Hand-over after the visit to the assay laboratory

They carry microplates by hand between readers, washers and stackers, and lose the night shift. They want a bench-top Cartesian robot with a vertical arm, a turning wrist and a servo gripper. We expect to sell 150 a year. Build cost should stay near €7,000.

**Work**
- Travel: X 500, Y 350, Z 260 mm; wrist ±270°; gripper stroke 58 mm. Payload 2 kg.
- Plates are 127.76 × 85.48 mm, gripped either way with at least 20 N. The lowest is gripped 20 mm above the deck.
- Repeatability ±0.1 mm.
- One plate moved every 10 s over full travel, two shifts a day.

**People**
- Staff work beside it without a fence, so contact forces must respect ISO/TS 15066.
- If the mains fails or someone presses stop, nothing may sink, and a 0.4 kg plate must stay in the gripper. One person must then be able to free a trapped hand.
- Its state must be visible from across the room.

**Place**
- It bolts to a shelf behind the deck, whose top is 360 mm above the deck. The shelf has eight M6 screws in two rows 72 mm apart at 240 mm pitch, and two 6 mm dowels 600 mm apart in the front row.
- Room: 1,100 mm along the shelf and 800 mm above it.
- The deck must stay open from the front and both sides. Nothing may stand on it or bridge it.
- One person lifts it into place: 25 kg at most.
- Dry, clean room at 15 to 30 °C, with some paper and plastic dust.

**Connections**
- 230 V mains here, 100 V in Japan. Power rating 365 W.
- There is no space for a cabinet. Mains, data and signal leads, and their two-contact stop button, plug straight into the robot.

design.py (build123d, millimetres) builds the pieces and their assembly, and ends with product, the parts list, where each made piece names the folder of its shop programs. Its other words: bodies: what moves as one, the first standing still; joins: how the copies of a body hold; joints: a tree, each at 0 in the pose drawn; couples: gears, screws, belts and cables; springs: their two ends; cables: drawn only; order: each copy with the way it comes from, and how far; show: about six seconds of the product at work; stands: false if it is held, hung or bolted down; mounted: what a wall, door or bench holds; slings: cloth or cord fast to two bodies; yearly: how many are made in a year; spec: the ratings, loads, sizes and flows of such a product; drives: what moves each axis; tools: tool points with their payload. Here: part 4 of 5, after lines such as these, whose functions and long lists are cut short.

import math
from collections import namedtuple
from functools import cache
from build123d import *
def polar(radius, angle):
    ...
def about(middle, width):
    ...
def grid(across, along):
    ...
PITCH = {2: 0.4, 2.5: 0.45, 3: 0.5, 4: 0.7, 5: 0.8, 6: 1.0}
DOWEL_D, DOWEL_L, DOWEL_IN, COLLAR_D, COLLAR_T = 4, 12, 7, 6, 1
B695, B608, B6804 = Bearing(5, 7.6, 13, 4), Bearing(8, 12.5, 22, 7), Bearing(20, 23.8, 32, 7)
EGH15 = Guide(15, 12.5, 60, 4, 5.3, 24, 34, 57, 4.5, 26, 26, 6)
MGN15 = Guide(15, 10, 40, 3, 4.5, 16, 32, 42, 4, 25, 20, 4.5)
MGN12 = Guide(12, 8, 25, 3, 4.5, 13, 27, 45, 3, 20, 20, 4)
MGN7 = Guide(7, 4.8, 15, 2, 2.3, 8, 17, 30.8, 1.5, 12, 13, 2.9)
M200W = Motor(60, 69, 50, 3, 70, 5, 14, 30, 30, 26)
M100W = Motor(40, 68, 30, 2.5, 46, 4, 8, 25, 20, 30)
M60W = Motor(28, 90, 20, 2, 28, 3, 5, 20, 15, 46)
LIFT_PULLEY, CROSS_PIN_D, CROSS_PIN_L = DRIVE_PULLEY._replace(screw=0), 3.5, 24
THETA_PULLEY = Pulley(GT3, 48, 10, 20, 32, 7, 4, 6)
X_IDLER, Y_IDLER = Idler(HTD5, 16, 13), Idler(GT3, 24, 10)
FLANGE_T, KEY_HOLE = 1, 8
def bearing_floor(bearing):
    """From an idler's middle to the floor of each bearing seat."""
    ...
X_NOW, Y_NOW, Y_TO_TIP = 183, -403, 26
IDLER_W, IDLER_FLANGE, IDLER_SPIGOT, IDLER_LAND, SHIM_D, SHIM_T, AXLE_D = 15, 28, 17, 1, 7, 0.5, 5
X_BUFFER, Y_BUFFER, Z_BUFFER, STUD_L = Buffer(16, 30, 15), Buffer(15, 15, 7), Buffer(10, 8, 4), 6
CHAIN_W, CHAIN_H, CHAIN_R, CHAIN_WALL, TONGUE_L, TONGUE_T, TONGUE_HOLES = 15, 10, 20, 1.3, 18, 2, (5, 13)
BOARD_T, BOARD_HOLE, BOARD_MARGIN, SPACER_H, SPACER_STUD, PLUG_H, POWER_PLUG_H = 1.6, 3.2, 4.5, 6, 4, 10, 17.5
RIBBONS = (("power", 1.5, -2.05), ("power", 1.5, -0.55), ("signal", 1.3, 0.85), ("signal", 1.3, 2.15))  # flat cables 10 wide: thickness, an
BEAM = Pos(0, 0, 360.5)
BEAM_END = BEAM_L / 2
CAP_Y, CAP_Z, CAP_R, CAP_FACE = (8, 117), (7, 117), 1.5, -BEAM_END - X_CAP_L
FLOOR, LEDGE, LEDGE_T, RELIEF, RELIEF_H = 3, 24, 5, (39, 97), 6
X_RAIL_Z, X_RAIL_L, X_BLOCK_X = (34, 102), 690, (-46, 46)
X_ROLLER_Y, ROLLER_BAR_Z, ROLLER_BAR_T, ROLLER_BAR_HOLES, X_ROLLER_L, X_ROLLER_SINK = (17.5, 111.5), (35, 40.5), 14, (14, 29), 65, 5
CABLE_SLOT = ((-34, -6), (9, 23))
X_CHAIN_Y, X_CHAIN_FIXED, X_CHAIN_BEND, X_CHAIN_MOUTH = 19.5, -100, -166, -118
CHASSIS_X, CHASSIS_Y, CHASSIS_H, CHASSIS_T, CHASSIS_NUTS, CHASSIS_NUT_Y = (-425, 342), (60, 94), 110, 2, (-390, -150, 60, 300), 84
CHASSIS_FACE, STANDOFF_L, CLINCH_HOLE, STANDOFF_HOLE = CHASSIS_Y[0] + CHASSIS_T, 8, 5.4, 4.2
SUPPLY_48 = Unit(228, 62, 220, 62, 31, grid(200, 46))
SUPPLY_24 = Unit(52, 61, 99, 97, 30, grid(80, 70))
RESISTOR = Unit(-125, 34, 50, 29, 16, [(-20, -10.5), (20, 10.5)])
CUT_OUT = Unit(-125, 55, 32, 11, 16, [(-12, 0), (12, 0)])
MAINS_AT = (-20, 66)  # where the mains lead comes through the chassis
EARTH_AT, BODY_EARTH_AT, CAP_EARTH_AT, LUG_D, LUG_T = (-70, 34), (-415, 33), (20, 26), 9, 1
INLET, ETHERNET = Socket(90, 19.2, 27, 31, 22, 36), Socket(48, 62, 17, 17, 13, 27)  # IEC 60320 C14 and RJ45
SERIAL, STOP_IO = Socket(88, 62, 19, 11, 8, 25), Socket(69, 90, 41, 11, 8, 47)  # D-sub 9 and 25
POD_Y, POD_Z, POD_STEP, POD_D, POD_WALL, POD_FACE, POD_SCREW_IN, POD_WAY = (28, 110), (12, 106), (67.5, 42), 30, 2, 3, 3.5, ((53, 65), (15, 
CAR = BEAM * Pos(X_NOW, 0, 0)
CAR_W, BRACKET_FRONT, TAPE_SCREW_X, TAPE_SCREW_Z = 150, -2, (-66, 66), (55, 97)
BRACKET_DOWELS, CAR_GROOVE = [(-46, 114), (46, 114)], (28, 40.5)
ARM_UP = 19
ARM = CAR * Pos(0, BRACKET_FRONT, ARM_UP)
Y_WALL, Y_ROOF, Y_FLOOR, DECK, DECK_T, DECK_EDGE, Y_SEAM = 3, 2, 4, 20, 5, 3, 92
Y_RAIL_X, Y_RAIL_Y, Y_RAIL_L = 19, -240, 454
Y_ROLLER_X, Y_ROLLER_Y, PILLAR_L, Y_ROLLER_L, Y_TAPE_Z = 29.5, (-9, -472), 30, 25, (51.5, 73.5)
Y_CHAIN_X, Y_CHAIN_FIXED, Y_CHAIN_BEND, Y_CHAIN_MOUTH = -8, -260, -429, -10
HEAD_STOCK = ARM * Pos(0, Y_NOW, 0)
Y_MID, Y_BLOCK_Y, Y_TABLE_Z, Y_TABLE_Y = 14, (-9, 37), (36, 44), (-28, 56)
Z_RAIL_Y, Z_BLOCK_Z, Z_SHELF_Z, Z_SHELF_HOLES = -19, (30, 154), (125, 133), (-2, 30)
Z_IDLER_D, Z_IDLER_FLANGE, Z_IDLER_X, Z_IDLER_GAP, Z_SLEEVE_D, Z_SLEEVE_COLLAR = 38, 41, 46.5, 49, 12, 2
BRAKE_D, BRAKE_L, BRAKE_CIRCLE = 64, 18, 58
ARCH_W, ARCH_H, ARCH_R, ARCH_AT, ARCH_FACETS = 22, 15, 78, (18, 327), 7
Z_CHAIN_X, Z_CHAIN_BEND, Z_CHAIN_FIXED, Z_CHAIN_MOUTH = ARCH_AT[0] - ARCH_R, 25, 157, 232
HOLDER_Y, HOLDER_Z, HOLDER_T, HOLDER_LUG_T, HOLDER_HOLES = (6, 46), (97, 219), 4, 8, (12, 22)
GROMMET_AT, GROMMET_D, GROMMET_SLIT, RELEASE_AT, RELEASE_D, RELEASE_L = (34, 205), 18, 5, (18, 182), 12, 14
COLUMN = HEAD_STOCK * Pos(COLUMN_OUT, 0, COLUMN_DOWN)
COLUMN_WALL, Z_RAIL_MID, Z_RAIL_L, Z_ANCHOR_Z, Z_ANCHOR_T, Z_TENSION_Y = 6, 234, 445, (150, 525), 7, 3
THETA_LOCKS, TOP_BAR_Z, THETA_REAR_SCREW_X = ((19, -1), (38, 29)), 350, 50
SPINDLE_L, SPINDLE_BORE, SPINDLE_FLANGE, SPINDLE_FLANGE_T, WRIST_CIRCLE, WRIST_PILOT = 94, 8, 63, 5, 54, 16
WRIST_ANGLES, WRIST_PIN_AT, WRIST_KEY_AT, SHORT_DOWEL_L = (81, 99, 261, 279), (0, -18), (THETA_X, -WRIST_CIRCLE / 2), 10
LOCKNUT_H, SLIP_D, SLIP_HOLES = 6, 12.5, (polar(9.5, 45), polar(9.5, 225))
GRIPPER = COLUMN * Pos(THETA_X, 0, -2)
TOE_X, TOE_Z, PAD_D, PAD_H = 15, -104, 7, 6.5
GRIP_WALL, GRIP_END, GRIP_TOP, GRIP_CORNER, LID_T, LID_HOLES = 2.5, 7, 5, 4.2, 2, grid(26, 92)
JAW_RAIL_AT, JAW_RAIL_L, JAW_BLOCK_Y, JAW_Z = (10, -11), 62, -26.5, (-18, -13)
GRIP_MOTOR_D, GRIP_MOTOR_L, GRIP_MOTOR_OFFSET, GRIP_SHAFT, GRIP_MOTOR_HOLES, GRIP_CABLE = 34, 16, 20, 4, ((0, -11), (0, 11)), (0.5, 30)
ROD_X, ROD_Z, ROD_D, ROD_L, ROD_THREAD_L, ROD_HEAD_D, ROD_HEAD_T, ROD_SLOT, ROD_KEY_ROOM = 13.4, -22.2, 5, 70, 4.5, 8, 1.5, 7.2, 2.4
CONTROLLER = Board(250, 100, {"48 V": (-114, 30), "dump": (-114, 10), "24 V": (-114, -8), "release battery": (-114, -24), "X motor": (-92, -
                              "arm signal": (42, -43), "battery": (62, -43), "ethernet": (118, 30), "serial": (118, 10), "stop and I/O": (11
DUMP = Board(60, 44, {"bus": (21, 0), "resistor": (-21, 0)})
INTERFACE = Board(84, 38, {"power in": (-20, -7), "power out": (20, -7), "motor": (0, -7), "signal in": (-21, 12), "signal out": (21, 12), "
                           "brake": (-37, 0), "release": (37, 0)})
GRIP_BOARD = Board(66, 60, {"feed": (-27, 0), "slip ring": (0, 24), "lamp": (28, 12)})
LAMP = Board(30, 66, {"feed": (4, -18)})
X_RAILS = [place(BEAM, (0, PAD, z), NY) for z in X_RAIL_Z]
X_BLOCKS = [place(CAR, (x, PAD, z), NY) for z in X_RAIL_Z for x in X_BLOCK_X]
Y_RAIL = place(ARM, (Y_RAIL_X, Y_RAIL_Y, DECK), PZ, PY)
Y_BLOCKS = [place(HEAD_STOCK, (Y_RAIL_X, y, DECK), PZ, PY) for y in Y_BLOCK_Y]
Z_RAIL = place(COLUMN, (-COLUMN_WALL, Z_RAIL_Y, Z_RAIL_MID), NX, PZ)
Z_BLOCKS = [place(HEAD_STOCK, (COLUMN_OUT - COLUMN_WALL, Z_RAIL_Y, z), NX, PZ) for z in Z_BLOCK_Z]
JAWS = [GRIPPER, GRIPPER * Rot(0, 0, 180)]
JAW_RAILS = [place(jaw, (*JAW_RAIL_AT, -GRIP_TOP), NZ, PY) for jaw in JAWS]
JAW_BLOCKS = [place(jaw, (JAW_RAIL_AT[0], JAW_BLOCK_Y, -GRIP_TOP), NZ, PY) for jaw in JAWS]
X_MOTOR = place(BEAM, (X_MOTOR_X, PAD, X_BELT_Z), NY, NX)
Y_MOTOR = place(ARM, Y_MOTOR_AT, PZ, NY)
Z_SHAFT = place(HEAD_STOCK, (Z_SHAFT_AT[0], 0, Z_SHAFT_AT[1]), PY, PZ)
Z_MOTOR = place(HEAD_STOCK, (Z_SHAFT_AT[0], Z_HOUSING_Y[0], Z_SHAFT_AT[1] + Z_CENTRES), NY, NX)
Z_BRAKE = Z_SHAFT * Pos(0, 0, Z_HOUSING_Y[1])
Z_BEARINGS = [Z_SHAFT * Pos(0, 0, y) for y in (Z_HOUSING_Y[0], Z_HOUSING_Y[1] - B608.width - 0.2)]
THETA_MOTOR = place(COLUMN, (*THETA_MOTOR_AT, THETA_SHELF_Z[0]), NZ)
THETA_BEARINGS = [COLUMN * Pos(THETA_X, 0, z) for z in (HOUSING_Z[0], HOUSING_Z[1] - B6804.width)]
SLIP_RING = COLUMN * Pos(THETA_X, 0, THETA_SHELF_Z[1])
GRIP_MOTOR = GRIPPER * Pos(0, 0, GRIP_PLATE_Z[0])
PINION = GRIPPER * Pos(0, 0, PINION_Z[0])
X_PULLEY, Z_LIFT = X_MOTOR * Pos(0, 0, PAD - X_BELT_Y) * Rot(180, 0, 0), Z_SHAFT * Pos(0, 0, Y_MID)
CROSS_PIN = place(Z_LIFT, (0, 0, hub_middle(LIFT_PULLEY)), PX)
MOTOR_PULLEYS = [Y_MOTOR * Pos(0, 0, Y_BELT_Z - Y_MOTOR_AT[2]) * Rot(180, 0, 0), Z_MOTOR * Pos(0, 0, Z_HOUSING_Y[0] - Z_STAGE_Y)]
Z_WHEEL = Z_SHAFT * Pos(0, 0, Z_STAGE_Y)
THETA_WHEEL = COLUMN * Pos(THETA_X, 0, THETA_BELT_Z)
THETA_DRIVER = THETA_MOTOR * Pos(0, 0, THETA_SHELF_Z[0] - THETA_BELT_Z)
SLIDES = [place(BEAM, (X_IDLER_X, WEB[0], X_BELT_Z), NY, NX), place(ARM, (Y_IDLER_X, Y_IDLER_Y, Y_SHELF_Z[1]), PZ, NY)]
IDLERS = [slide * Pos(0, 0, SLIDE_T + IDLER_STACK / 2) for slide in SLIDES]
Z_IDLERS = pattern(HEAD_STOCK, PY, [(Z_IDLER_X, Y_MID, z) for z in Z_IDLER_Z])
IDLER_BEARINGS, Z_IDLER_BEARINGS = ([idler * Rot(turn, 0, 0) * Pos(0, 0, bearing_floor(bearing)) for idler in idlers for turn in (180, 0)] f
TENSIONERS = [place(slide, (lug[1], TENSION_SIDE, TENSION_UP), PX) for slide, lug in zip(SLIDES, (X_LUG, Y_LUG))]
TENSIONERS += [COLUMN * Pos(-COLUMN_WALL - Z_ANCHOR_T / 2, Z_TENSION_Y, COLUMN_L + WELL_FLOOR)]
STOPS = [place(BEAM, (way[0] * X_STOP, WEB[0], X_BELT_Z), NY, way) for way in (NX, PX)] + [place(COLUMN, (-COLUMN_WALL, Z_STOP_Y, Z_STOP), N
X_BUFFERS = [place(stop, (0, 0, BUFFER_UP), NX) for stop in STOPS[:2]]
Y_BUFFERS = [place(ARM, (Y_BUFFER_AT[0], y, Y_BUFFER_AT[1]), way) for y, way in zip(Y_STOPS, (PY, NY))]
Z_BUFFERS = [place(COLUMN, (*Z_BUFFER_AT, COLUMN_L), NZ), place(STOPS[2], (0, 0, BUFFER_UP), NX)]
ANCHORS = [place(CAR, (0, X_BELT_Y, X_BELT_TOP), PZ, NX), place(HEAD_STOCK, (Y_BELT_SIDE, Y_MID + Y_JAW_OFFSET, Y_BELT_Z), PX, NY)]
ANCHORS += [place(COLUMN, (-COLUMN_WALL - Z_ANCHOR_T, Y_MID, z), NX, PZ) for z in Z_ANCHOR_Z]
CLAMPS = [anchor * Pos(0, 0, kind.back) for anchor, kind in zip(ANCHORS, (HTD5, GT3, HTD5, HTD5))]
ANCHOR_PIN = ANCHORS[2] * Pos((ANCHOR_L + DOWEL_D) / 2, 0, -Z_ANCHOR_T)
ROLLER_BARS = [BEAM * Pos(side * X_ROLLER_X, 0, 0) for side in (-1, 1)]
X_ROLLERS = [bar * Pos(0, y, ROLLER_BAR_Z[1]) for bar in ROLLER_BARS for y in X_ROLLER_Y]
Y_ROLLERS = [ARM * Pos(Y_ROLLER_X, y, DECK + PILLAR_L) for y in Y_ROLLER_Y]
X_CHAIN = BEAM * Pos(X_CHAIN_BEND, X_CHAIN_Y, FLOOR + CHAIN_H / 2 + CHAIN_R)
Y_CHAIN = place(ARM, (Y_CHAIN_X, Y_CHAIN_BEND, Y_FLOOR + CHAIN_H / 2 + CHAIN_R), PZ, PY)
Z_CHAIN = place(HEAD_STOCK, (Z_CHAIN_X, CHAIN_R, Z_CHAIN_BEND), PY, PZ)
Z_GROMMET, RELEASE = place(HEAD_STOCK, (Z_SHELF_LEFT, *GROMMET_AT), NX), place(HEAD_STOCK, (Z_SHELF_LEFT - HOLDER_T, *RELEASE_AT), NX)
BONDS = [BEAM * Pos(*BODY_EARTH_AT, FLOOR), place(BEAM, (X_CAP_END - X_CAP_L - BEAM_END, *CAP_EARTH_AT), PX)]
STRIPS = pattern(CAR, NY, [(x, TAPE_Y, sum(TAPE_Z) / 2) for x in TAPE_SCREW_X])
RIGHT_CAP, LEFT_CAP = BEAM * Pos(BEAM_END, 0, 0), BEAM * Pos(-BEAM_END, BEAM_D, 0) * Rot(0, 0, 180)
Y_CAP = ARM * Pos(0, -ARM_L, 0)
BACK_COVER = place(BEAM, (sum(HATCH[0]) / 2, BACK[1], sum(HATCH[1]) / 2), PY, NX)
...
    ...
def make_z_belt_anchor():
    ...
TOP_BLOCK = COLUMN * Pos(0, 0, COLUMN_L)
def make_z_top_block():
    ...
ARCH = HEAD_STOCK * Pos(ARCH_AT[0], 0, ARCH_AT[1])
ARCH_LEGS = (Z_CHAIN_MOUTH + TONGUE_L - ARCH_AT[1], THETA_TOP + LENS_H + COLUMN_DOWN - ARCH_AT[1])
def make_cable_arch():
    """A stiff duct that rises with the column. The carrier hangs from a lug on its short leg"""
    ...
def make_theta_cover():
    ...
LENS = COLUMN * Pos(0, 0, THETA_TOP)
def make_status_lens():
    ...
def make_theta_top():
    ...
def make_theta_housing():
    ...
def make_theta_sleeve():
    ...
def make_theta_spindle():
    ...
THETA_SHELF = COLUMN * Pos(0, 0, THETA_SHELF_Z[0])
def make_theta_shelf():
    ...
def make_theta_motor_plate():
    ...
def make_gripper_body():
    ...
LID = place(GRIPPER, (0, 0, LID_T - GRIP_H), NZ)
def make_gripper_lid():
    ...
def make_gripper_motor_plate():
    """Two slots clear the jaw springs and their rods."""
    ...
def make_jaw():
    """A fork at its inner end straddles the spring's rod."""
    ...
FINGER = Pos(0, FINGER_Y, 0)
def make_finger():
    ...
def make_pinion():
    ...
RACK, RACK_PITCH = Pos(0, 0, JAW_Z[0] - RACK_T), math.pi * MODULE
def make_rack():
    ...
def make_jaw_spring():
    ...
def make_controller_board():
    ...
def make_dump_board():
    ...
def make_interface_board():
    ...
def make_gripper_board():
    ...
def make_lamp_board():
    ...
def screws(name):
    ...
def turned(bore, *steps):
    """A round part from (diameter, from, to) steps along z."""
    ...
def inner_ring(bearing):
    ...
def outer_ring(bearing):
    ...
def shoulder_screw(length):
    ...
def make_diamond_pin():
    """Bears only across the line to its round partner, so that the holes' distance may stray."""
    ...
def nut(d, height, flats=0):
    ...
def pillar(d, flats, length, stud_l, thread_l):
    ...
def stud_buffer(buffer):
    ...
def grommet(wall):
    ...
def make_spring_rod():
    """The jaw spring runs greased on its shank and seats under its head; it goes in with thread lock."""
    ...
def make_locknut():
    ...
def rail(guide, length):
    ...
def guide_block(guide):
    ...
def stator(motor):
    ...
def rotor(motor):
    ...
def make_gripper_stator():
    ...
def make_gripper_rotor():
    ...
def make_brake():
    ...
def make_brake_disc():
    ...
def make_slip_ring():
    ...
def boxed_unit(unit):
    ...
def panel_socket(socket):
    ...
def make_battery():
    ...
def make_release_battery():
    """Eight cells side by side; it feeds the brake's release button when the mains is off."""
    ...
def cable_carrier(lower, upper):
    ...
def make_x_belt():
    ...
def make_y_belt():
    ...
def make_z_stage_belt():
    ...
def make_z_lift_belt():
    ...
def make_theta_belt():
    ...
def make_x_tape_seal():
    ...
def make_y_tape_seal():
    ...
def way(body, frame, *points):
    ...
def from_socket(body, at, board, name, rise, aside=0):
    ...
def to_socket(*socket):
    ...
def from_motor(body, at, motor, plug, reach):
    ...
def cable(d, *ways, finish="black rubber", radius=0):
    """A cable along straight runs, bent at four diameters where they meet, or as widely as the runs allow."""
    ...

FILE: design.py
def trunk(kind, thickness, lane):
    """One flat cable of the stack: controller, arm, Z drive, column. Outside the carriers it is slit into its cores where it turns in its own plane."""
    power, edge = kind == "power", CHAIN_R + lane
    finish, rise = ("black rubber", 27 + lane) if power else ("grey rubber", 17 + lane)
    slot_x, groove_z, root_z, axle = sum(CABLE_SLOT[0]) / 2, sum(CAR_GROOVE) / 2, 65.5, FLOOR + CHAIN_H / 2 + CHAIN_R
    beam = cable(thickness, from_socket("beam", CONTROLLER_AT, CONTROLLER, f"arm {kind}", 28 + lane, lane),
                 way("beam", BEAM, (-230, 96 + lane, 32), (-180, 96 + lane, 32), (-100, 92, 19 - lane), (slot_x, 92, 19 - lane), (slot_x, 61, 19 - lane), (slot_x, 52.5, 13.5 - lane),
                     (slot_x, 45, 13 - lane), (slot_x, 37, axle - edge), (slot_x, X_CHAIN_Y, axle - edge), *[(X_CHAIN_BEND - edge, X_CHAIN_Y, axle + z) for z in (-edge, edge)]),
                 way("arm", CAR, (X_CHAIN_MOUTH + TONGUE_L + 2, X_CHAIN_Y, axle + edge), (-CAR_W / 2 - 6, 16 + lane, groove_z), (-28, 16 + lane, groove_z), (-16, 8 + lane, groove_z),
                     (-2, 8 + lane, groove_z), (-2, 8 + lane, root_z), (-30, 8 + lane, root_z), (-42 - lane, 8 + lane, root_z)),
                 way("arm", ARM, (-42 - lane, -60, root_z - ARM_UP), (-28, -86, Y_FLOOR + SPACER_H + rise)),
                 to_socket("arm", INTERFACES[0], INTERFACE, f"{kind} in", rise, lane), finish=finish, radius=edge)
    axle, high = Y_FLOOR + CHAIN_H / 2 + CHAIN_R, Y_TABLE_Z[1] + 3.5 + lane
    arm = cable(thickness, from_socket("arm", INTERFACES[0], INTERFACE, f"{kind} out", rise, -lane),
                way("arm", INTERFACES[0] * Pos(*INTERFACE.sockets[f"{kind} out"]), (24, 0, rise)),
                way("arm", ARM, (Y_CHAIN_X, -232, axle - edge), *[(Y_CHAIN_X, Y_CHAIN_BEND - edge, axle + z) for z in (-edge, edge)]),
                way("head", HEAD_STOCK, (Y_CHAIN_X, Y_MID, axle + edge), (16, Y_MID, high), (38.5 - 0.6 * lane, Y_MID, high), (45 - 0.7 * lane, Y_MID, 59 + 0.8 * lane),
                    (56 - lane, Y_MID, 64 + 0.7 * lane), (56 - lane, Y_MID, 112 - lane), (14 + lane, Y_MID, 112 - lane), (14 + lane, Y_MID, Z_SHELF_Z[1] + SPACER_H + rise)),
                to_socket("head", INTERFACES[1], INTERFACE, f"{kind} in", rise), finish=finish, radius=edge)
    out, low, reach = GROMMET_AT[1] + lane, Z_CHAIN_BEND - edge, ARCH_R + lane
    over = [polar(reach / math.cos(math.radians(7.5)), angle + 7.5) for angle in range(165, -15, -15)]
    column = cable(thickness, from_socket("head", INTERFACES[1], INTERFACE, f"{kind} out", 30, lane),
                   way("head", HEAD_STOCK, (-22, 0, out), (-22, GROMMET_AT[0], out), (Z_CHAIN_X - lane, GROMMET_AT[0], out), (Z_CHAIN_X, CHAIN_R + edge, GROMMET_AT[1] - 24),
                       (Z_CHAIN_X, CHAIN_R + edge, low), (Z_CHAIN_X, -lane, low)),
                   way("column", ARCH, (-ARCH_R, -lane, ARCH_LEGS[0]), *[(u, 0, v) for u, v in over]),
                   way("column", COLUMN, (16 + lane, 0, TOP_BAR_Z - 12), (34 + lane, 0, 305)),
                   to_socket("column", INTERFACES[2], INTERFACE, f"{kind} in", 28 + lane, lane), finish=finish, radius=edge)
    return [beam, arm, column]


def controller_end(name, rise):
    return to_socket("beam", CONTROLLER_AT, CONTROLLER, name, rise)


def terminal(unit, end, across, rise):
    return way("beam", on_chassis(unit.x, unit.z), *[(end * (unit.length / 2 - 5), across, z) for z in (unit.height / 2, rise)])


def panel_lead(d, socket, z, name):
    """From the back of a data socket, down its housing and under the tape to the controller."""
    x, y = CAP_FACE - 7, sum(POD_WAY[0]) / 2 + 1
    corners = [(CAP_FACE - POD_D + socket.depth, socket.y, socket.z), (x, socket.y, socket.z), (x, y, POD_STEP[1] + 6), (x, y, z), (-BEAM_END - 8, y, z), (-BEAM_END + 12, 84, z)]
    return cable(d, way("beam", BEAM, *corners), controller_end(name, 32), finish="grey rubber")


CABLES = [
    # The flat mains lead lies in the closed gap between web and chassis, away from the hatch and the stand's screws
    cable(3.3, way("beam", BEAM, (-440, 98, 28), (-429, 98, 28), (-433, 57, 40), (-405, 57, 44), (-360, 57, MAINS_AT[1]), (MAINS_AT[0] - 5, 57, MAINS_AT[1]), (MAINS_AT[0] + 3, 66, MAINS_AT[1]),
                   (MAINS_AT[0] + 3, 102, MAINS_AT[1])), terminal(SUPPLY_24, 1, -20, 40)[::-1]),
    cable(5, terminal(SUPPLY_24, 1, -10, 40), terminal(SUPPLY_48, 1, -11, 40)[::-1]),
    cable(3, way("beam", BEAM, (-440, 90, 12), (-400, 93, 12), (EARTH_AT[0], 78, 12), (EARTH_AT[0], 64, 21), (EARTH_AT[0], 63.6, EARTH_AT[1] - LUG_D / 2)), finish="green rubber"),

    cable(2.5, way("beam", BEAM, (-440, 82, 7), (-430, 82, 7), (-430, 62, 7), (-452, 62, 7)), way("beam", BONDS[0], (-37, 1, 4), (-LUG_D / 2, 1, 1.5)), finish="green rubber"),
    cable(2.5, way("beam", BONDS[0], (-LUG_D / 2, -1.5, 1.5)), way("beam", BONDS[1], (0, -18, 1.5), (0, -LUG_D / 2, 1.5)), finish="green rubber"),
    cable(4, terminal(SUPPLY_48, 1, 24, 43), controller_end("48 V", 37), finish="red rubber"),
    cable(3, terminal(SUPPLY_24, 1, 5, 41), controller_end("24 V", 35), finish="red rubber"),
    cable(3, from_socket("beam", DUMP_AT, DUMP, "bus", 24), controller_end("dump", 24)),
    cable(2, from_socket("beam", DUMP_AT, DUMP, "resistor", 23), terminal(RESISTOR, -1, 4, 29)[::-1]),
    cable(2, terminal(RESISTOR, 1, -4, 24), terminal(CUT_OUT, 1, 3.5, 24)[::-1]),
    cable(2, terminal(CUT_OUT, -1, 3.5, 26), to_socket("beam", DUMP_AT, DUMP, "resistor", 20)),
    *[cable(1.3, way("beam", BACK_COVER, (29, side, -12), (50, side, -12)), way("beam", CONTROLLER_AT * Pos(*CONTROLLER.sockets["battery"]), (side, 0, 42 + side), (side, 0, BOARD_T + 6)), finish=finish)
      for side, finish in ((-1, "red rubber"), (1, "black rubber"))],
    cable(2, way("beam", BACK_COVERS[1], (73, 8, -9), (380, 8, -9)), controller_end("release battery", 24), finish="red rubber"),
    panel_lead(2.5, ETHERNET, 29, "ethernet"), panel_lead(2.5, SERIAL, 25, "serial"), panel_lead(4.5, STOP_IO, 20, "stop and I/O"),
    cable(6.5, from_motor("beam", X_MOTOR, M200W, 0, 500), controller_end("X motor", 41)),
    cable(3, from_motor("beam", X_MOTOR, M200W, 1, 620), controller_end("X encoder", 26.5), finish="grey rubber"),
    *[length for ribbon in RIBBONS for length in trunk(*ribbon)],
    cable(3.5, from_motor("arm", Y_MOTOR, M100W, 0, 16), way("arm", ARM, (-34, -98, 43)), to_socket("arm", INTERFACES[0], INTERFACE, "motor", 33)),
    cable(3, from_motor("arm", Y_MOTOR, M100W, 1, 14), way("arm", ARM, (-16, -98, 29)), to_socket("arm", INTERFACES[0], INTERFACE, "encoder", 21), finish="grey rubber"),
    cable(3.5, from_motor("head", Z_MOTOR, M100W, 0, 14), to_socket("head", INTERFACES[1], INTERFACE, "motor", 36)),
    cable(3, from_motor("head", Z_MOTOR, M100W, 1, 22), way("head", HEAD_STOCK, (-20, 8, 172)), to_socket("head", INTERFACES[1], INTERFACE, "encoder", 19), finish="grey rubber"),
    cable(2.5, way("head", Z_BRAKE, (0, -BRAKE_D / 2, 9), (0, -BRAKE_D / 2 - 15, 9)), to_socket("head", INTERFACES[1], INTERFACE, "brake", 35)),
    cable(2.5, way("head", RELEASE, (0, 0, -RELEASE_L), (0, 0, -RELEASE_L - 10)), to_socket("head", INTERFACES[1], INTERFACE, "release", 43)),
    cable(3, from_motor("column", THETA_MOTOR, M60W, 0, 20), to_socket("column", INTERFACES[2], INTERFACE, "motor", 52)),
    cable(3, from_motor("column", THETA_MOTOR, M60W, 1, 12), to_socket("column", INTERFACES[2], INTERFACE, "encoder", 44), finish="grey rubber"),
    cable(4, from_socket("column", INTERFACES[2], INTERFACE, "signal out", 36), to_socket("column", GRIP_BOARD_AT, GRIP_BOARD, "feed", 36), finish="grey rubber"),
    cable(1.5, from_socket("column", GRIP_BOARD_AT, GRIP_BOARD, "lamp", 17), way("column", LAMP_AT, *[(*LAMP.sockets["feed"], z) for z in (-9, 0)])),
    cable(2.5, way("column", SLIP_RING, (0, 0, 20), (0, 0, 32), (0, -24, 70)), to_socket("column", GRIP_BOARD_AT, GRIP_BOARD, "slip ring", 36)),
    cable(2.5, way("wrist", GRIPPER, (0, 0, SPINDLE_L - 6), (0, 0, -9), (0, 15, -9), (*GRIP_CABLE, -10), (*GRIP_CABLE, -37), (GRIP_CABLE[0], GRIP_MOTOR_D / 2, -37))),
]

if __name__ == "__main__":
    assembly = Compound(children=[
        BEAM * make_x_body(),  # X body-1
        BEAM * make_x_top_cover(),  # X top cover-1
        BEAM * make_x_front_cover(),  # X front cover-1
        *[at * make_x_back_cover() for at in BACK_COVERS],  # X back cover
        RIGHT_CAP * make_x_end_cap(),  # X end cap-1
        LEFT_CAP * make_x_connector_cap(),  # X connector cap-1
        POD * make_socket_housing(),  # Socket housing-1
        SOCKETS[INLET] * panel_socket(INLET),  # Mains inlet-1
        SOCKETS[ETHERNET] * panel_socket(ETHERNET),  # Ethernet socket-1
        SOCKETS[SERIAL] * panel_socket(SERIAL),  # Serial socket-1
        SOCKETS[STOP_IO] * panel_socket(STOP_IO),  # Stop and IO socket-1
        BACK_COVER * make_battery(),  # Encoder battery-1
        BACK_COVERS[1] * make_release_battery(),  # Release battery-1
        BEAM * make_chassis(),  # Chassis-1
        *[at * turned(3, (STANDOFF_HOLE, 0, STANDOFF_L)) for at in STANDOFFS],  # Standoff
        *[BEAM * Pos(x, CHASSIS_NUT_Y, FLOOR + CHASSIS_T) * turned(4, (CLINCH_HOLE, -0.9, 0), (7.9, 0, 2)) for x in CHASSIS_NUTS],  # Clinch nut
        on_chassis(*EARTH_AT, -CHASSIS_T) * turned(0, (4, 0, 12)),  # Earth stud-1
        *[at * turned(4.3, (LUG_D, 0, LUG_T)) for at in [on_chassis(*EARTH_AT), *BONDS]],  # Earth lug
        on_chassis(*EARTH_AT, LUG_T) * nut(4, 3.2),  # Earth nut-1
        on_chassis(*SUPPLY_48[:2]) * boxed_unit(SUPPLY_48),  # Power supply 48 V-1
        on_chassis(*SUPPLY_24[:2]) * boxed_unit(SUPPLY_24),  # Power supply 24 V-1
        on_chassis(*RESISTOR[:2]) * boxed_unit(RESISTOR),  # Dump resistor-1
        on_chassis(*CUT_OUT[:2]) * boxed_unit(CUT_OUT),  # Thermal cut-out-1
        on_chassis(*MAINS_AT, -CHASSIS_T) * grommet(CHASSIS_T),  # Mains grommet-1
        CONTROLLER_AT * make_controller_board(),  # Controller board-1
        DUMP_AT * make_dump_board(),  # Dump board-1
        *[at * make_interface_board() for at in INTERFACES],  # Interface board
        GRIP_BOARD_AT * make_gripper_board(),  # Gripper board-1
        LAMP_AT * make_lamp_board(),  # Lamp board-1
        *[at * Pos(0, 0, SPACER_H) * pillar(3, 5.5, SPACER_H, SPACER_STUD, SPACER_H - 0.8) for at in SPACERS],  # Board spacer
        *[at * rail(EGH15, X_RAIL_L) for at in X_RAILS],  # X rail
        *[at * guide_block(EGH15) for at in X_BLOCKS],  # X guide block
        X_MOTOR * make_x_motor_plate(),  # X motor plate-1
        X_MOTOR * stator(M200W),  # X motor stator-1
        X_MOTOR * rotor(M200W),  # X motor rotor-1
        X_PULLEY * make_drive_pulley(),  # Drive pulley-1
        BEAM * make_x_belt(),  # X belt-1
        *[at * make_idler_slide() for at in SLIDES],  # Idler slide
        SLIDES[0] * make_x_tension_block(),  # X tension block-1
        IDLERS[0] * make_x_idler(),  # X idler-1
        IDLERS[1] * make_y_idler(),  # Y idler-1
        *[at * Pos(0, 0, idler.width / 2) * turned(IDLER_SPIGOT, (IDLER_FLANGE, 0, FLANGE_T)) for at, idler in zip(IDLERS, (X_IDLER, Y_IDLER))],  # Idler flange
        *[at * inner_ring(B695) for at in IDLER_BEARINGS],  # Idler bearing inner ring
        *[at * outer_ring(B695) for at in IDLER_BEARINGS],  # Idler bearing outer ring
        *[at * Pos(0, 0, B695.width) * turned(AXLE_D + 0.1, (SHIM_D, 0, SHIM_T)) for at in IDLER_BEARINGS],  # Idler shim
        *[at * turned(AXLE_D + 0.1, (SHIM_D, -bearing_floor(B695), bearing_floor(B695))) for at in IDLERS],  # Idler spacer
        TENSIONERS[0] * make_x_belt_spring(),  # X belt spring-1
        *[at * make_belt_spring() for at in TENSIONERS[1:]],  # Belt spring
        *[at * make_belt_clamp() for at in CLAMPS],  # Belt clamp
        *[at * make_stop_block() for at in STOPS],  # Stop block
        *[at * stud_buffer(X_BUFFER) for at in X_BUFFERS],  # X buffer
        *[at * stud_buffer(Y_BUFFER) for at in Y_BUFFERS],  # Y buffer
        *[at * stud_buffer(Z_BUFFER) for at in Z_BUFFERS],  # Z buffer
        *[at * make_roller_bar() for at in ROLLER_BARS],  # Roller bar
        *[at * Pos(0, 0, 0.1) * make_x_seal_roller() for at in X_ROLLERS],  # X seal roller
        *[at * shoulder_screw(X_ROLLER_L) for at in X_ROLLERS],  # X roller axle
        BEAM * make_x_tape_seal(),  # X tape seal-1
        X_CHAIN * cable_carrier(X_CHAIN_FIXED - X_CHAIN_BEND, X_NOW + X_CHAIN_MOUTH - X_CHAIN_BEND),  # X cable carrier-1
        CAR * make_x_carriage(),  # X carriage-1
        ANCHORS[0] * make_x_belt_anchor(),  # X belt anchor-1
        CAR * make_arm_bracket(),  # Arm bracket-1
        *[at * make_tape_strip() for at in STRIPS],  # Tape strip
        *[at * Pos(0, 0, -DOWEL_IN) * turned(0, (DOWEL_D, 0, DOWEL_L)) for at in DOWELS[::2]],  # Dowel
        *[at * make_diamond_pin() for at in DOWELS[1::2]],  # Diamond pin
        ARM * make_y_root_plate(),  # Y root plate-1
        Y_BUFFERS[1] * make_buffer_post(),  # Buffer post-1
        ARM * make_y_body(),  # Y body-1
        ARM * make_y_cover(),  # Y cover-1
        Y_CAP * make_y_end_cap(),  # Y end cap-1
        ARM * make_y_root_block(),  # Y root block-1
        Y_MOTOR * make_y_motor_plate(),  # Y motor plate-1
        Y_MOTOR * stator(M100W),  # Y motor stator-1
        Y_MOTOR * rotor(M100W),  # Y motor rotor-1
        *[at * make_motor_pulley() for at in MOTOR_PULLEYS],  # Motor pulley
        ARM * make_y_belt(),  # Y belt-1
        Y_SHELF * make_y_idler_shelf(),  # Y idler shelf-1
        Y_CAP * make_y_tip_plate(),  # Y tip plate-1
        Y_RAIL * rail(MGN15, Y_RAIL_L),  # Y rail-1
        *[at * guide_block(MGN15) for at in Y_BLOCKS],  # Y guide block
        Y_ROLLERS[1] * pillar(4, 8, PILLAR_L, STUD_L, STUD_L + 2),  # Roller pillar-1
        *[at * Pos(0, 0, 0.1) * make_y_seal_roller() for at in Y_ROLLERS],  # Y seal roller
        *[at * shoulder_screw(Y_ROLLER_L) for at in Y_ROLLERS],  # Y roller axle
        ARM * make_y_tape_seal(),  # Y tape seal-1
        Y_CHAIN * cable_carrier(Y_CHAIN_FIXED - Y_CHAIN_BEND, Y_NOW + Y_CHAIN_MOUTH - Y_CHAIN_BEND),  # Y cable carrier-1
        HEAD_STOCK * make_y_carriage(),  # Y carriage-1
        Y_TAPE_PLATE * make_y_tape_clamp(),  # Y tape clamp-1
        BELT_ARM * make_y_belt_arm(),  # Y belt arm-1
        HEAD_STOCK * make_z_plate(),  # Z plate-1
        *[at * make_z_idler() for at in Z_IDLERS],  # Z idler
        *[at * inner_ring(B608) for at in Z_IDLER_BEARINGS],  # Z idler bearing inner ring
        *[at * outer_ring(B608) for at in Z_IDLER_BEARINGS],  # Z idler bearing outer ring
        *[at * turned(B608.bore + 0.1, (Z_SLEEVE_D, -bearing_floor(B608), bearing_floor(B608))) for at in Z_IDLERS],  # Z idler shim
        *[at * make_z_idler_sleeve() for at in Z_IDLERS],  # Z idler sleeve
        Z_SHELF * make_z_shelf(),  # Z shelf-1
        Z_HOUSING * make_z_drive_housing(),  # Z drive housing-1
        *[at * inner_ring(B608) for at in Z_BEARINGS],  # Z bearing inner ring
        *[at * outer_ring(B608) for at in Z_BEARINGS],  # Z bearing outer ring
        Z_SHAFT * make_z_shaft(),  # Z shaft-1
        Z_LIFT * make_z_lift_pulley(),  # Z lift pulley-1
        CROSS_PIN * turned(CROSS_PIN_D - 1.5, (CROSS_PIN_D, *about(0, CROSS_PIN_L))),  # Cross pin-1
        Z_WHEEL * make_z_reduction_pulley(),  # Z reduction pulley-1
        Z_BRAKE * make_brake(),  # Z brake-1
        Z_BRAKE * make_brake_disc(),  # Z brake disc-1
        Z_MOTOR * make_z_motor_plate(),  # Z motor plate-1
        Z_MOTOR * stator(M100W),  # Z motor stator-1
        Z_MOTOR * rotor(M100W),  # Z motor rotor-1
        HEAD_STOCK * make_z_stage_belt(),  # Z stage belt-1
        HEAD_STOCK * make_z_lift_belt(),  # Z lift belt-1
        HEAD_STOCK * make_z_cover(),  # Z cover-1
        HEAD_STOCK * make_carrier_holder(),  # Carrier holder-1
        Z_GROMMET * grommet(HOLDER_T),  # Z grommet-1
        RELEASE * turned(0, (RELEASE_D, -RELEASE_L, 0), (RELEASE_D + 2, 0, 1.5), (RELEASE_D - 3, 1.5, 2)),  # Brake release button-1
        RELEASE * Pos(0, 0, -HOLDER_T - 2) * nut(RELEASE_D, 2, RELEASE_D + 2),  # Button nut-1
        Z_CHAIN * cable_carrier(Z_CHAIN_MOUTH - Z_CHAIN_BEND, Z_CHAIN_FIXED - Z_CHAIN_BEND),  # Z cable carrier-1
        ARCH * make_cable_arch(),  # Cable arch-1
        *[at * nut(3, 4) for at in ARCH_NUTS],  # Carrier nut
        COLUMN * make_z_column(),  # Z column-1
        TOP_BLOCK * make_z_top_block(),  # Z top block-1
        Z_RAIL * rail(MGN12, Z_RAIL_L),  # Z rail-1
        *[at * guide_block(MGN12) for at in Z_BLOCKS],  # Z guide block
        *[at * make_z_belt_anchor() for at in ANCHORS[2:]],  # Z belt anchor
        *[at * Pos(0, 0, -wall) * turned(0, (DOWEL_D, 0, SHORT_DOWEL_L)) for at, wall in ((ANCHOR_PIN, COLUMN_WALL), (WRIST_PIN, GRIP_TOP))],  # Short dowel
        COLUMN * make_theta_housing(),  # Theta housing-1
        *[at * inner_ring(B6804) for at in THETA_BEARINGS],  # Theta bearing inner ring
        *[at * outer_ring(B6804) for at in THETA_BEARINGS],  # Theta bearing outer ring
        GRIPPER * make_theta_spindle(),  # Theta spindle-1
        THETA_BEARINGS[0] * Pos(0, 0, B6804.width) * make_theta_sleeve(),  # Theta sleeve-1
        THETA_WHEEL * make_theta_pulley(),  # Theta pulley-1
        THETA_WHEEL * Pos(0, 0, THETA_PULLEY.width / 2) * make_locknut(),  # Locknut-1
        THETA_SHELF * make_theta_shelf(),  # Theta shelf-1
        THETA_SHELF * make_theta_motor_plate(),  # Theta motor plate-1
        THETA_MOTOR * stator(M60W),  # Theta motor stator-1
        THETA_MOTOR * rotor(M60W),  # Theta motor rotor-1
        THETA_DRIVER * make_theta_motor_pulley(),  # Theta motor pulley-1
        COLUMN * make_theta_belt(),  # Theta belt-1
        SLIP_RING * make_slip_ring(),  # Slip ring-1
        SLIP_RING * turned(0, (SPINDLE_BORE - 0.2, -17, 11.5)),  # Slip ring core-1
        LENS * make_theta_top(),  # Theta top-1
        LENS * make_status_lens(),  # Status lens-1
        COLUMN * make_theta_cover(),  # Theta cover-1
        GRIPPER * make_gripper_body(),  # Gripper body-1
        GRIPPER * Pos(0, 0, -GRIP_TOP) * turned(SPINDLE_BORE - 1, (SPINDLE_BORE + 2.2, 0, 2.6), (12, -1, 0)),  # Cable grommet-1
        LID * make_gripper_lid(),  # Gripper lid-1
        GRIP_MOTOR * make_gripper_motor_plate(),  # Gripper motor plate-1
        GRIP_MOTOR * Pos(*GRIP_CABLE) * turned(3.5, (9, -1, 0), (7.2, 0, 2), (9, 2, 3)),  # Plate grommet-1
        GRIP_MOTOR * make_gripper_stator(),  # Gripper motor stator-1
        GRIP_MOTOR * make_gripper_rotor(),  # Gripper motor rotor-1
        PINION * make_pinion(),  # Pinion-1
        *[at * rail(MGN7, JAW_RAIL_L) for at in JAW_RAILS],  # Jaw rail
        *[at * guide_block(MGN7) for at in JAW_BLOCKS],  # Jaw guide block
        *[at * make_jaw() for at in JAWS],  # Jaw
        *[at * RACK * make_rack() for at in JAWS],  # Rack
        *[at * make_spring_rod() for at in SPRING_RODS],  # Spring rod
        *[at * make_jaw_spring() for at in JAW_SPRINGS],  # Jaw spring
        *[at * FINGER * make_finger() for at in JAWS],  # Finger
        *[at * turned(0, (3, -5, 0), (PAD_D, 0, PAD_H)) for at in PADS],  # Finger pad
        *screws("X rail screw"),  # X rail screw
        *screws("X stop screw"),  # X stop screw
        *screws("X slide screw"),  # X slide screw
        *screws("X idler screw, thread lock"),  # X idler screw, thread lock
        *screws("X tension screw"),  # X tension screw
        *screws("Tension block screw"),  # Tension block screw
        *screws("X motor screw, thread lock"),  # X motor screw, thread lock
        *screws("X motor plate screw"),  # X motor plate screw
        *screws("X pulley set screw"),  # X pulley set screw
        *screws("Roller bar screw"),  # Roller bar screw
        *screws("Front cover screw"),  # Front cover screw
        *screws("X carrier foot screw"),  # X carrier foot screw
        *screws("X cap screw"),  # X cap screw
        *screws("Socket screw"),  # Socket screw
        *screws("Socket housing screw"),  # Socket housing screw
        *screws("Back cover screw"),  # Back cover screw
        *screws("Battery screw"),  # Battery screw
        *screws("Earth screw"),  # Earth screw
        *screws("Chassis screw"),  # Chassis screw
        *screws("Supply screw"),  # Supply screw
        *screws("Controller screw"),  # Controller screw
        *screws("Dump board screw"),  # Dump board screw
        *screws("X block screw"),  # X block screw
        *screws("X anchor screw, thread lock"),  # X anchor screw, thread lock
        *screws("X clamp screw"),  # X clamp screw
        *screws("X carrier head screw"),  # X carrier head screw
        *screws("Bracket screw, thread lock"),  # Bracket screw, thread lock
        *screws("X tape screw"),  # X tape screw
        *screws("Arm root screw"),  # Arm root screw
        *screws("Root plate screw, thread lock"),  # Root plate screw, thread lock
        *screws("Rail box screw"),  # Rail box screw
        *screws("Buffer post screw"),  # Buffer post screw
        *screws("Root block screw"),  # Root block screw
        *screws("Y motor plate screw"),  # Y motor plate screw
        *screws("Y motor screw, thread lock"),  # Y motor screw, thread lock
        *screws("Y pulley set screw"),  # Y pulley set screw
        *screws("Y rail screw"),  # Y rail screw
        *screws("Y shelf screw"),  # Y shelf screw
        *screws("Tip plate screw"),  # Tip plate screw
        *screws("Y slide screw"),  # Y slide screw
        *screws("Y idler screw, thread lock"),  # Y idler screw, thread lock
        *screws("Y tension screw"),  # Y tension screw
        *screws("Y carrier foot screw"),  # Y carrier foot screw
        *screws("Y board screw"),  # Y board screw
        *screws("Y cover screw"),  # Y cover screw
        *screws("Y cap screw"),  # Y cap screw
        *screws("Y block screw"),  # Y block screw
        *screws("Belt arm screw"),  # Belt arm screw
        *screws("Y clamp screw"),  # Y clamp screw
        *screws("Y tape screw"),  # Y tape screw
        *screws("Y carrier head screw"),  # Y carrier head screw
        *screws("Z plate screw, thread lock"),  # Z plate screw, thread lock
        *screws("Z block screw"),  # Z block screw
        *screws("Z shelf screw"),  # Z shelf screw
        *screws("Z housing screw"),  # Z housing screw
        *screws("Z motor plate screw"),  # Z motor plate screw
        *screws("Z motor screw, thread lock"),  # Z motor screw, thread lock
        *screws("Brake screw"),  # Brake screw
        *screws("Z motor set screw"),  # Z motor set screw
        *screws("Z wheel set screw"),  # Z wheel set screw
        *screws("Z idler screw, thread lock"),  # Z idler screw, thread lock
        *screws("Z board screw"),  # Z board screw
        *screws("Z cover screw"),  # Z cover screw
        *screws("Carrier holder screw"),  # Carrier holder screw
        *screws("Z carrier foot screw"),  # Z carrier foot screw
        *screws("Z rail screw"),  # Z rail screw
        *screws("Z stop screw"),  # Z stop screw
        *screws("Z anchor screw"),  # Z anchor screw
        *screws("Z clamp screw"),  # Z clamp screw
        *screws("Z tension screw"),  # Z tension screw
        *screws("Top block screw"),  # Top block screw
        *screws("Theta housing screw"),  # Theta housing screw
        *screws("Theta shelf screw"),  # Theta shelf screw
        *screws("Theta top screw"),  # Theta top screw
        *screws("Theta motor screw, thread lock"),  # Theta motor screw, thread lock
        *screws("Theta plate screw"),  # Theta plate screw
        *screws("Slip ring screw"),  # Slip ring screw
        *screws("Theta motor set screw"),  # Theta motor set screw
        *screws("Theta pulley set screw"),  # Theta pulley set screw
        *screws("Theta board screw"),  # Theta board screw
        *screws("Gripper board screw"),  # Gripper board screw
        *screws("Lamp board screw"),  # Lamp board screw
        *screws("Arch ear screw"),  # Arch ear screw
        *screws("Z carrier head screw"),  # Z carrier head screw
        *screws("Arch head screw"),  # Arch head screw
        *screws("Theta cover screw"),  # Theta cover screw
        *screws("Wrist screw, thread lock"),  # Wrist screw, thread lock
        *screws("Jaw rail screw"),  # Jaw rail screw
        *screws("Gripper motor screw, thread lock"),  # Gripper motor screw, thread lock
        *screws("Gripper plate screw"),  # Gripper plate screw
        *screws("Gripper lid screw"),  # Gripper lid screw
        *screws("Pinion set screw"),  # Pinion set screw
        *screws("Front jaw screw"),  # Front jaw screw
        *screws("Front rack screw"),  # Front rack screw
        *screws("Front finger screw"),  # Front finger screw
        *screws("Rear jaw screw"),  # Rear jaw screw
        *screws("Rear rack screw"),  # Rear rack screw
        *screws("Rear finger screw"),  # Rear finger screw
    ])


# ---------------------------------------------------------------- Pieces
AL, EXTRUDED, SHEET = "aluminium 6061-T6", "aluminium 6063-T6", "aluminium 5052-H32"
WHITE, BLACK, BRIGHT = "#dfe2e1 paint", "#1d1e24 anodised", "aluminium"
MADE = {
    (EXTRUDED, WHITE): ("X top cover", "X front cover", "Y body", "Y cover", "Z column"),
    (EXTRUDED, BRIGHT): ("X body",),
    (AL, WHITE): ("X end cap", "X connector cap", "Socket housing", "Y root plate", "Z top block", "Theta top", "Gripper body", "Carrier holder"),
    (AL, BLACK): ("Arm bracket", "Y root block", "Y carriage", "Z plate"),
    (AL, BRIGHT): ("X carriage", "X motor plate", "X belt anchor", "Roller bar", "Stop block", "Belt clamp", "Drive pulley", "Motor pulley",
                   "X idler", "Y idler", "Z idler", "X tension block", "Buffer post", "Z lift pulley",
                   "Y motor plate", "Y idler shelf", "Y tip plate", "Y tape clamp", "Y belt arm", "Z shelf", "Z drive housing", "Z motor plate", "Z reduction pulley", "Z belt anchor",
                   "Theta housing", "Theta sleeve", "Theta shelf", "Theta motor plate", "Theta pulley", "Theta motor pulley", "Gripper motor plate", "Jaw", "Finger"),
    ("aluminium 7075-T6", BRIGHT): ("Theta spindle", "Idler slide"),
    (SHEET, WHITE): ("X back cover", "Gripper lid"),
    (SHEET, BRIGHT): ("Chassis",),
    ("stainless steel 303", "stainless steel"): ("Z shaft", "Z idler sleeve", "Pinion"),
    ("stainless steel 304", "stainless steel"): ("Tape strip",),
    ("steel C45", "blackened steel"): ("Rack",),
    ("spring steel", "steel"): ("X belt spring", "Belt spring", "Jaw spring"),
    ("acetal (POM)", "white plastic"): ("X seal roller", "Y seal roller"),
    ("ABS", WHITE): ("Y end cap", "Z cover", "Theta cover"),
    ("PA12", "#6c6c6a paint"): ("Cable arch",),
    ("acrylic", "#8a88ea plastic"): ("Status lens",),
    ("FR4", "green plastic"): ("Controller board", "Dump board", "Interface board", "Gripper board", "Lamp board"),
}


def threads(d, points, top, depth, male=False):
    return [{"male": male, "d": d, "pitch": PITCH.get(d, 1), "from": [x, y, top], "to": [x, y, top - depth]} for x, y in points]


def stud(d, length, top=0):
    return threads(d, [(0, 0)], top, length, male=True)


def bought(name, material, finish, grams, **more):
    return {"bought": name, "material": material, "finish": finish, "grams": grams, **more}


def guide_pieces(axis, name, guide, rail_grams, block_grams):
    holes = threads(guide.screw, grid(guide.along, guide.across), guide.height, guide.thread)
    return {f"{axis} rail": bought(name, "bearing steel 100Cr6", "steel", rail_grams), f"{axis} guide block": bought(name, "bearing steel 100Cr6", "steel", block_grams, threads=holes)}


def motor_pieces(axis, name, holes, stator_grams, rotor_grams):
    return {f"{axis} motor stator": bought(name, "aluminium", "black paint", stator_grams, threads=holes), f"{axis} motor rotor": bought(name, "steel", "steel", rotor_grams)}


def servo(axis, motor, rating, *grams):
    name = f"brushless servo motor 48 V {rating}, frame {motor.frame}, with absolute encoder"
    return motor_pieces(axis, name, threads(motor.screw, motor_holes(motor), 0, 10), *grams)


PIECES = {name: {"folder": name.lower().replace(" ", "_"), "material": material, "finish": finish} for (material, finish), names in MADE.items() for name in names}
PIECES["X idler"]["set"] = PIECES["Y idler"]["set"] = True
PIECES["Theta spindle"]["threads"] = stud(B6804.bore, 8, SPINDLE_L)

PIECES |= {name: {"bought": f"{kind} M{d}x{length}", "finish": "steel" if {"tape", "finger", "cover"} & set(name.split()) else "blackened steel"} for name, (_, kind, d, length, *_) in SCREWS.items()}
PIECES |= {f"{name} bearing {ring} ring": {"bought": f"BEARING {size}"} for name, size in (("Idler", 695), ("Z", 608), ("Z idler", 608), ("Theta", 6804)) for ring in ("inner", "outer")}
PIECES |= {
    **guide_pieces("X", f"profile rail guide EGH15CA, size 15, {X_RAIL_L} long", EGH15, 860, 150),
    **guide_pieces("Y", f"profile rail guide MGN15C, size 15, {Y_RAIL_L} long", MGN15, 480, 59),
    **guide_pieces("Z", f"profile rail guide MGN12H, size 12, {Z_RAIL_L} long", MGN12, 290, 54),
    **guide_pieces("Jaw", f"profile rail guide MGN7H, size 7, {JAW_RAIL_L} long", MGN7, 12, 10),
    **servo("X", M200W, "200 W, 0.64 N m", 650, 200), **servo("Y", M100W, "100 W, 0.32 N m", 310, 90),
    **servo("Z", M100W, "100 W, 0.32 N m", 310, 90), **servo("Theta", M60W, "60 W, 0.19 N m", 220, 65),
    **motor_pieces("Gripper", "flat brushless gear motor 24 V 12 W, 0.18 N m after its offset spur gearbox of 8:1, with encoder", threads(3, GRIP_MOTOR_HOLES, 0, 5), 80, 10),
    "Z brake": bought("spring-applied holding brake 24 V 9 W, 2 N m", "steel", "blackened steel", 300),
    "Z brake disc": bought("spring-applied holding brake 24 V 9 W, 2 N m", "steel", "steel", 20),
    "Slip ring": bought("capsule slip ring, 12 ways of 2 A, with a keyed socket in its core", "PA6", "black plastic", 8),
    "Slip ring core": bought("capsule slip ring, 12 ways of 2 A, with a keyed socket in its core", "PA6", "black plastic", 3),
    "X belt": bought("toothed belt HTD 1600-5M, 12 wide, glass cords", "rubber", "black rubber", 75),
    "Y belt": bought("toothed belt 951-3GT, 3 mm pitch, 9 wide, glass cords", "rubber", "black rubber", 22),
    "Z lift belt": bought("toothed belt HTD 5M, 12 wide, glass cords, cut to 515", "rubber", "black rubber", 23),
    "Z stage belt": bought("toothed belt 270-3GT, 3 mm pitch, 9 wide", "rubber", "black rubber", 6),
    "Theta belt": bought("toothed belt 171-3GT, 3 mm pitch, 9 wide", "rubber", "black rubber", 4),
    "X tape seal": bought("elastic polyurethane tape 67 x 0.5, fitted with 2 % of stretch", "TPU", "#4b4b47 plastic", 78),
    "Y tape seal": bought("elastic polyurethane tape 22 x 0.5, fitted with 2 % of stretch", "TPU", "#121212 plastic", 13),
    "X cable carrier": bought("cable chain 15 x 10, R20, with end brackets", "PA6", "black plastic", 35, flexible=True),
    "Y cable carrier": bought("cable chain 15 x 10, R20, short, with end brackets", "PA6", "black plastic", 26, flexible=True),
    "Z cable carrier": bought("cable chain 15 x 10, R20, hanging, with end brackets", "PA6", "black plastic", 40, flexible=True),
    **{f"{axis} buffer": bought(f"polyurethane buffer {buffer.d} x {buffer.height}, 90 Shore A, with M4 stud", "TPU", "black rubber", grams, threads=stud(4, STUD_L))
       for axis, buffer, grams in zip("XYZ", (X_BUFFER, Y_BUFFER, Z_BUFFER), (10, 6, 2))},
    "Finger pad": bought("rubber buffer 7 x 6.5 with M3 stud", "rubber NBR", "#55554c plastic", 1, threads=stud(3, 5)),
    "X roller axle": bought(f"shoulder screw 5 x {X_ROLLER_L}, M4", "steel", "steel", 12, threads=stud(4, STUD_L)),
    "Y roller axle": bought(f"shoulder screw 5 x {Y_ROLLER_L}, M4", "steel", "steel", 6, threads=stud(4, STUD_L)),
    "Roller pillar": bought(f"hexagon pillar M4 x {PILLAR_L}, male and female", "steel", "zinc steel", 12, threads=stud(4, STUD_L, -PILLAR_L) + threads(4, [(0, 0)], 0, STUD_L + 2)),
    "Spring rod": bought(f"low-head shoulder screw {ROD_D} x {ROD_L}, M3, hardened and ground", "steel", "steel", 11.5, threads=stud(3, ROD_THREAD_L)),
    "Mains grommet": bought("grommet 15 x 18 for a wall of 2", "rubber EPDM", "black rubber", 1),
    "Cable grommet": bought("push-in grommet 7 x 10", "rubber EPDM", "black rubber", 0.2),
    "Plate grommet": bought("grommet 3.5 x 7 for a wall of 2", "rubber EPDM", "black rubber", 0.2),
    "Z grommet": bought("split grommet 15 x 18 for a wall of 4", "rubber EPDM", "black rubber", 1),
    "Diamond pin": bought(f"diamond locating pin {DOWEL_D} x {DOWEL_L} with collar, hardened and ground", "steel", "steel", 1),
    "Idler shim": bought(f"shim ring 5 x 7 x {SHIM_T}", "steel", "steel", 0.07),
    "Z idler shim": bought("shim ring 8 x 12 x 1", "steel", "steel", 0.5),
    "Idler flange": bought(f"pulley flange {IDLER_SPIGOT} x {IDLER_FLANGE} x {FLANGE_T}", "aluminium", "aluminium", 1),
    "Cross pin": bought(f"slotted spring pin ISO 8752, {CROSS_PIN_D} x {CROSS_PIN_L}", "spring steel", "blackened steel", 1.2),
    "Brake release button": bought("momentary push button M12, 24 V 2 A, one make contact", "stainless steel 304", "stainless steel", 7, threads=stud(RELEASE_D, 8)),
    "Button nut": bought("thin panel nut M12 x 1", "brass", "steel", 1, threads=threads(RELEASE_D, [(0, 0)], 2, 2)),
    "Thermal cut-out": bought("bimetal thermal cut-out 90 C, 60 V DC 5 A, reset by hand", "aluminium", "black plastic", 8, threads=threads(3, CUT_OUT.holes, 0, -7)),
    "Idler spacer": bought("bearing spacer 5 x 7 x 7", "steel", "steel", 1),
    "Locknut": bought("bearing locknut KM4, M20 x 1, self-locking", "steel", "steel", 20, threads=threads(B6804.bore, [(0, 0)], LOCKNUT_H, LOCKNUT_H)),
    "Board spacer": bought(f"hexagon pillar M3 x {SPACER_H}, male and female", "brass", "brass", 1.2, threads=stud(3, SPACER_STUD, -SPACER_H) + threads(3, [(0, 0)], 0, SPACER_H - 0.8)),
    "Earth lug": bought("serrated ring terminal M4", "copper", "steel", 0.4),
    "Power supply 48 V": bought("enclosed fanless power supply with terminal cover, 90 to 264 V in, 48 V 300 W", "aluminium", "aluminium", 680, threads=threads(3, SUPPLY_48.holes, 0, -7)),
    "Power supply 24 V": bought("enclosed fanless power supply with terminal cover, 90 to 264 V in, 24 V 65 W", "aluminium", "aluminium", 280, threads=threads(3, SUPPLY_24.holes, 0, -7)),
    "Dump resistor": bought("aluminium-housed resistor 15 ohm 50 W", "aluminium", "brass", 35, threads=threads(3, RESISTOR.holes, 0, -7)),
    "Encoder battery": bought("primary encoder back-up cell 3.6 V in a holder with protection diode and plug", "PA6", "blue plastic", 28, threads=threads(3, [(-22, 0), (22, 0)], 0, 5)),
    "Release battery": bought("primary lithium battery 24 V 0.8 A h, eight CR2 cells in a holder with fuse and plug", "PA6", "blue plastic", 110, threads=threads(3, [(-22, 0), (22, 0)], 0, 5)),
    "Mains inlet": bought("IEC 60320 C14 inlet 250 V with fuse T 5 A", "PA6", "black plastic", 25),
    "Ethernet socket": bought("RJ45 panel socket", "PA6", "black plastic", 8),
    "Serial socket": bought("D-sub 9 panel socket", "steel", "zinc steel", 6),
    "Stop and IO socket": bought("D-sub 25 panel socket", "steel", "zinc steel", 11),
    "Standoff": {"bought": f"STANDOFF M3x{STANDOFF_L}"}, "Clinch nut": {"bought": "CLINCH M4"}, "Earth stud": {"bought": "STUD M4x12"}, "Earth nut": {"bought": "ISO4032 M4"}, "Carrier nut": {"bought": "ISO10511 M3"},
    "Dowel": {"bought": f"ISO2338 {DOWEL_D}x{DOWEL_L}"}, "Short dowel": {"bought": f"ISO2338 {DOWEL_D}x{SHORT_DOWEL_L}"},
}


# ---------------------------------------------------------------- Bodies and joints
def one(*names):
    return [f"{name}-1" for name in names]


def some(name, first, last=0):
    return [f"{name}-{k}" for k in range(first, max(first, last) + 1)]


def all_screws(name):
    return some(name, 1, len(SCREWS[name].seats))


def idler_fixed(k):
    return some("Idler bearing inner ring", 2 * k - 1, 2 * k) + some("Idler shim", 2 * k - 1, 2 * k) + some("Idler spacer", k)


IDLER_JOINTS = (("x idler", "beam"), ("y idler", "arm"), ("lower z idler", "head"), ("upper z idler", "head"))
BODIES = {
    "beam": [],
    "arm": one("X carriage", "X belt anchor", "Belt clamp", "Arm bracket", "Y root plate", "Buffer post", "Y body", "Y cover", "Y end cap", "Y root block", "Y motor plate", "Y motor stator", "Y belt",
               "Y idler shelf", "Y tip plate", "Y rail", "Y tape seal", "Y cable carrier", "Interface board", "Dowel", "Diamond pin", "Belt spring", "Roller pillar") + some("X guide block", 1, 4)
    + some("Tape strip", 1, 2) + some("Y buffer", 1, 2) + some("Y roller axle", 1, 2) + some("Board spacer", 1, 4) + ["Dowel-3", "Diamond pin-3", "Idler slide-2"] + idler_fixed(2),
    "head": one("Y carriage", "Y tape clamp", "Y belt arm", "Z plate", "Z shelf", "Z drive housing", "Z brake", "Z motor plate", "Z motor stator", "Z stage belt", "Z lift belt", "Z cover",
                "Carrier holder", "Z grommet", "Z cable carrier", "Brake release button", "Button nut") + some("Y guide block", 1, 2) + some("Z guide block", 1, 2) + some("Z bearing outer ring", 1, 2)
    + some("Z idler sleeve", 1, 2) + some("Z idler shim", 1, 2) + some("Z idler bearing inner ring", 1, 4) + some("Board spacer", 5, 8) + ["Dowel-2", "Diamond pin-2", "Belt clamp-2", "Interface board-2"],
    "column": one("Z column", "Z top block", "Z rail", "Theta housing", "Theta shelf", "Theta motor plate", "Theta motor stator", "Theta belt", "Slip ring", "Theta top", "Status lens",
                  "Theta cover", "Cable arch", "Gripper board", "Lamp board", "Short dowel") + some("Z belt anchor", 1, 2) + some("Belt clamp", 3, 4) + some("Z buffer", 1, 2)
    + some("Theta bearing outer ring", 1, 2) + some("Board spacer", 9, 16) + some("Carrier nut", 1, 2) + ["Stop block-3", "Belt spring-2", "Interface board-3"],
    "wrist": one("Theta spindle", "Theta sleeve", "Theta pulley", "Locknut", "Slip ring core", "Gripper body", "Cable grommet", "Plate grommet", "Gripper lid", "Gripper motor plate", "Gripper motor stator")
    + some("Theta bearing inner ring", 1, 2) + some("Jaw rail", 1, 2) + some("Spring rod", 1, 2) + some("Jaw spring", 1, 2) + ["Short dowel-2"],
    **{f"{side} jaw": [f"{name}-{k}" for name in ("Jaw", "Jaw guide block", "Rack", "Finger")] + some("Finger pad", 2 * k - 1, 2 * k) for k, side in ((1, "front"), (2, "rear"))},
    "pinion": one("Gripper motor rotor", "Pinion"),
    "x rotor": one("X motor rotor", "Drive pulley"),
    "y rotor": one("Y motor rotor", "Motor pulley"),
    "z rotor": ["Z motor rotor-1", "Motor pulley-2"],
    "z shaft": one("Z shaft", "Z reduction pulley", "Z lift pulley", "Cross pin", "Z brake disc") + some("Z bearing inner ring", 1, 2),
    "theta rotor": one("Theta motor rotor", "Theta motor pulley"),
    **{f"{axis.lower()} idler": [f"{axis} idler-1", f"Idler flange-{k}"] + some("Idler bearing outer ring", 2 * k - 1, 2 * k) for k, axis in enumerate("XY", 1)},
    **{name: [f"Z idler-{k}"] + some("Z idler bearing outer ring", 2 * k - 1, 2 * k) for k, (name, _) in enumerate(IDLER_JOINTS[2:], 1)},
    **{f"{axis.lower()} roller {k}": [f"{axis} seal roller-{k}"] for axis, count in (("X", 4), ("Y", 2)) for k in range(1, count + 1)},
}
for name, row in SCREWS.items():
    BODIES[row.body] += all_screws(name)


def axis_of(at):
    return [round(v, 4) for v in Plane(at).z_dir]


def hinge(name, on, at, **more):
    return {"name": name, "type": "hinge", "on": on, "moves": name, "at": list(at.position), "axis": axis_of(at), **more}


def slide(name, on, moves, at, axis, start, stroke):
    return {"name": name, "type": "slide", "on": on, "moves": moves, "at": list(at.position), "axis": axis, "range": [start, start + stroke]}


def degrees_per_mm(pulley):
    return 360 / (pulley.teeth * pulley.belt.pitch)


# ---------------------------------------------------------------- Order of assembly
def put(copies, way=None, travel=60):
    copies = [copies] if isinstance(copies, str) else copies
    return [{"put": copies, "from": way, "travel": travel} if way else {"put": copies}]


def laid(copy, how="wound"):
    return [{"put": [copy], "in_place": how}]
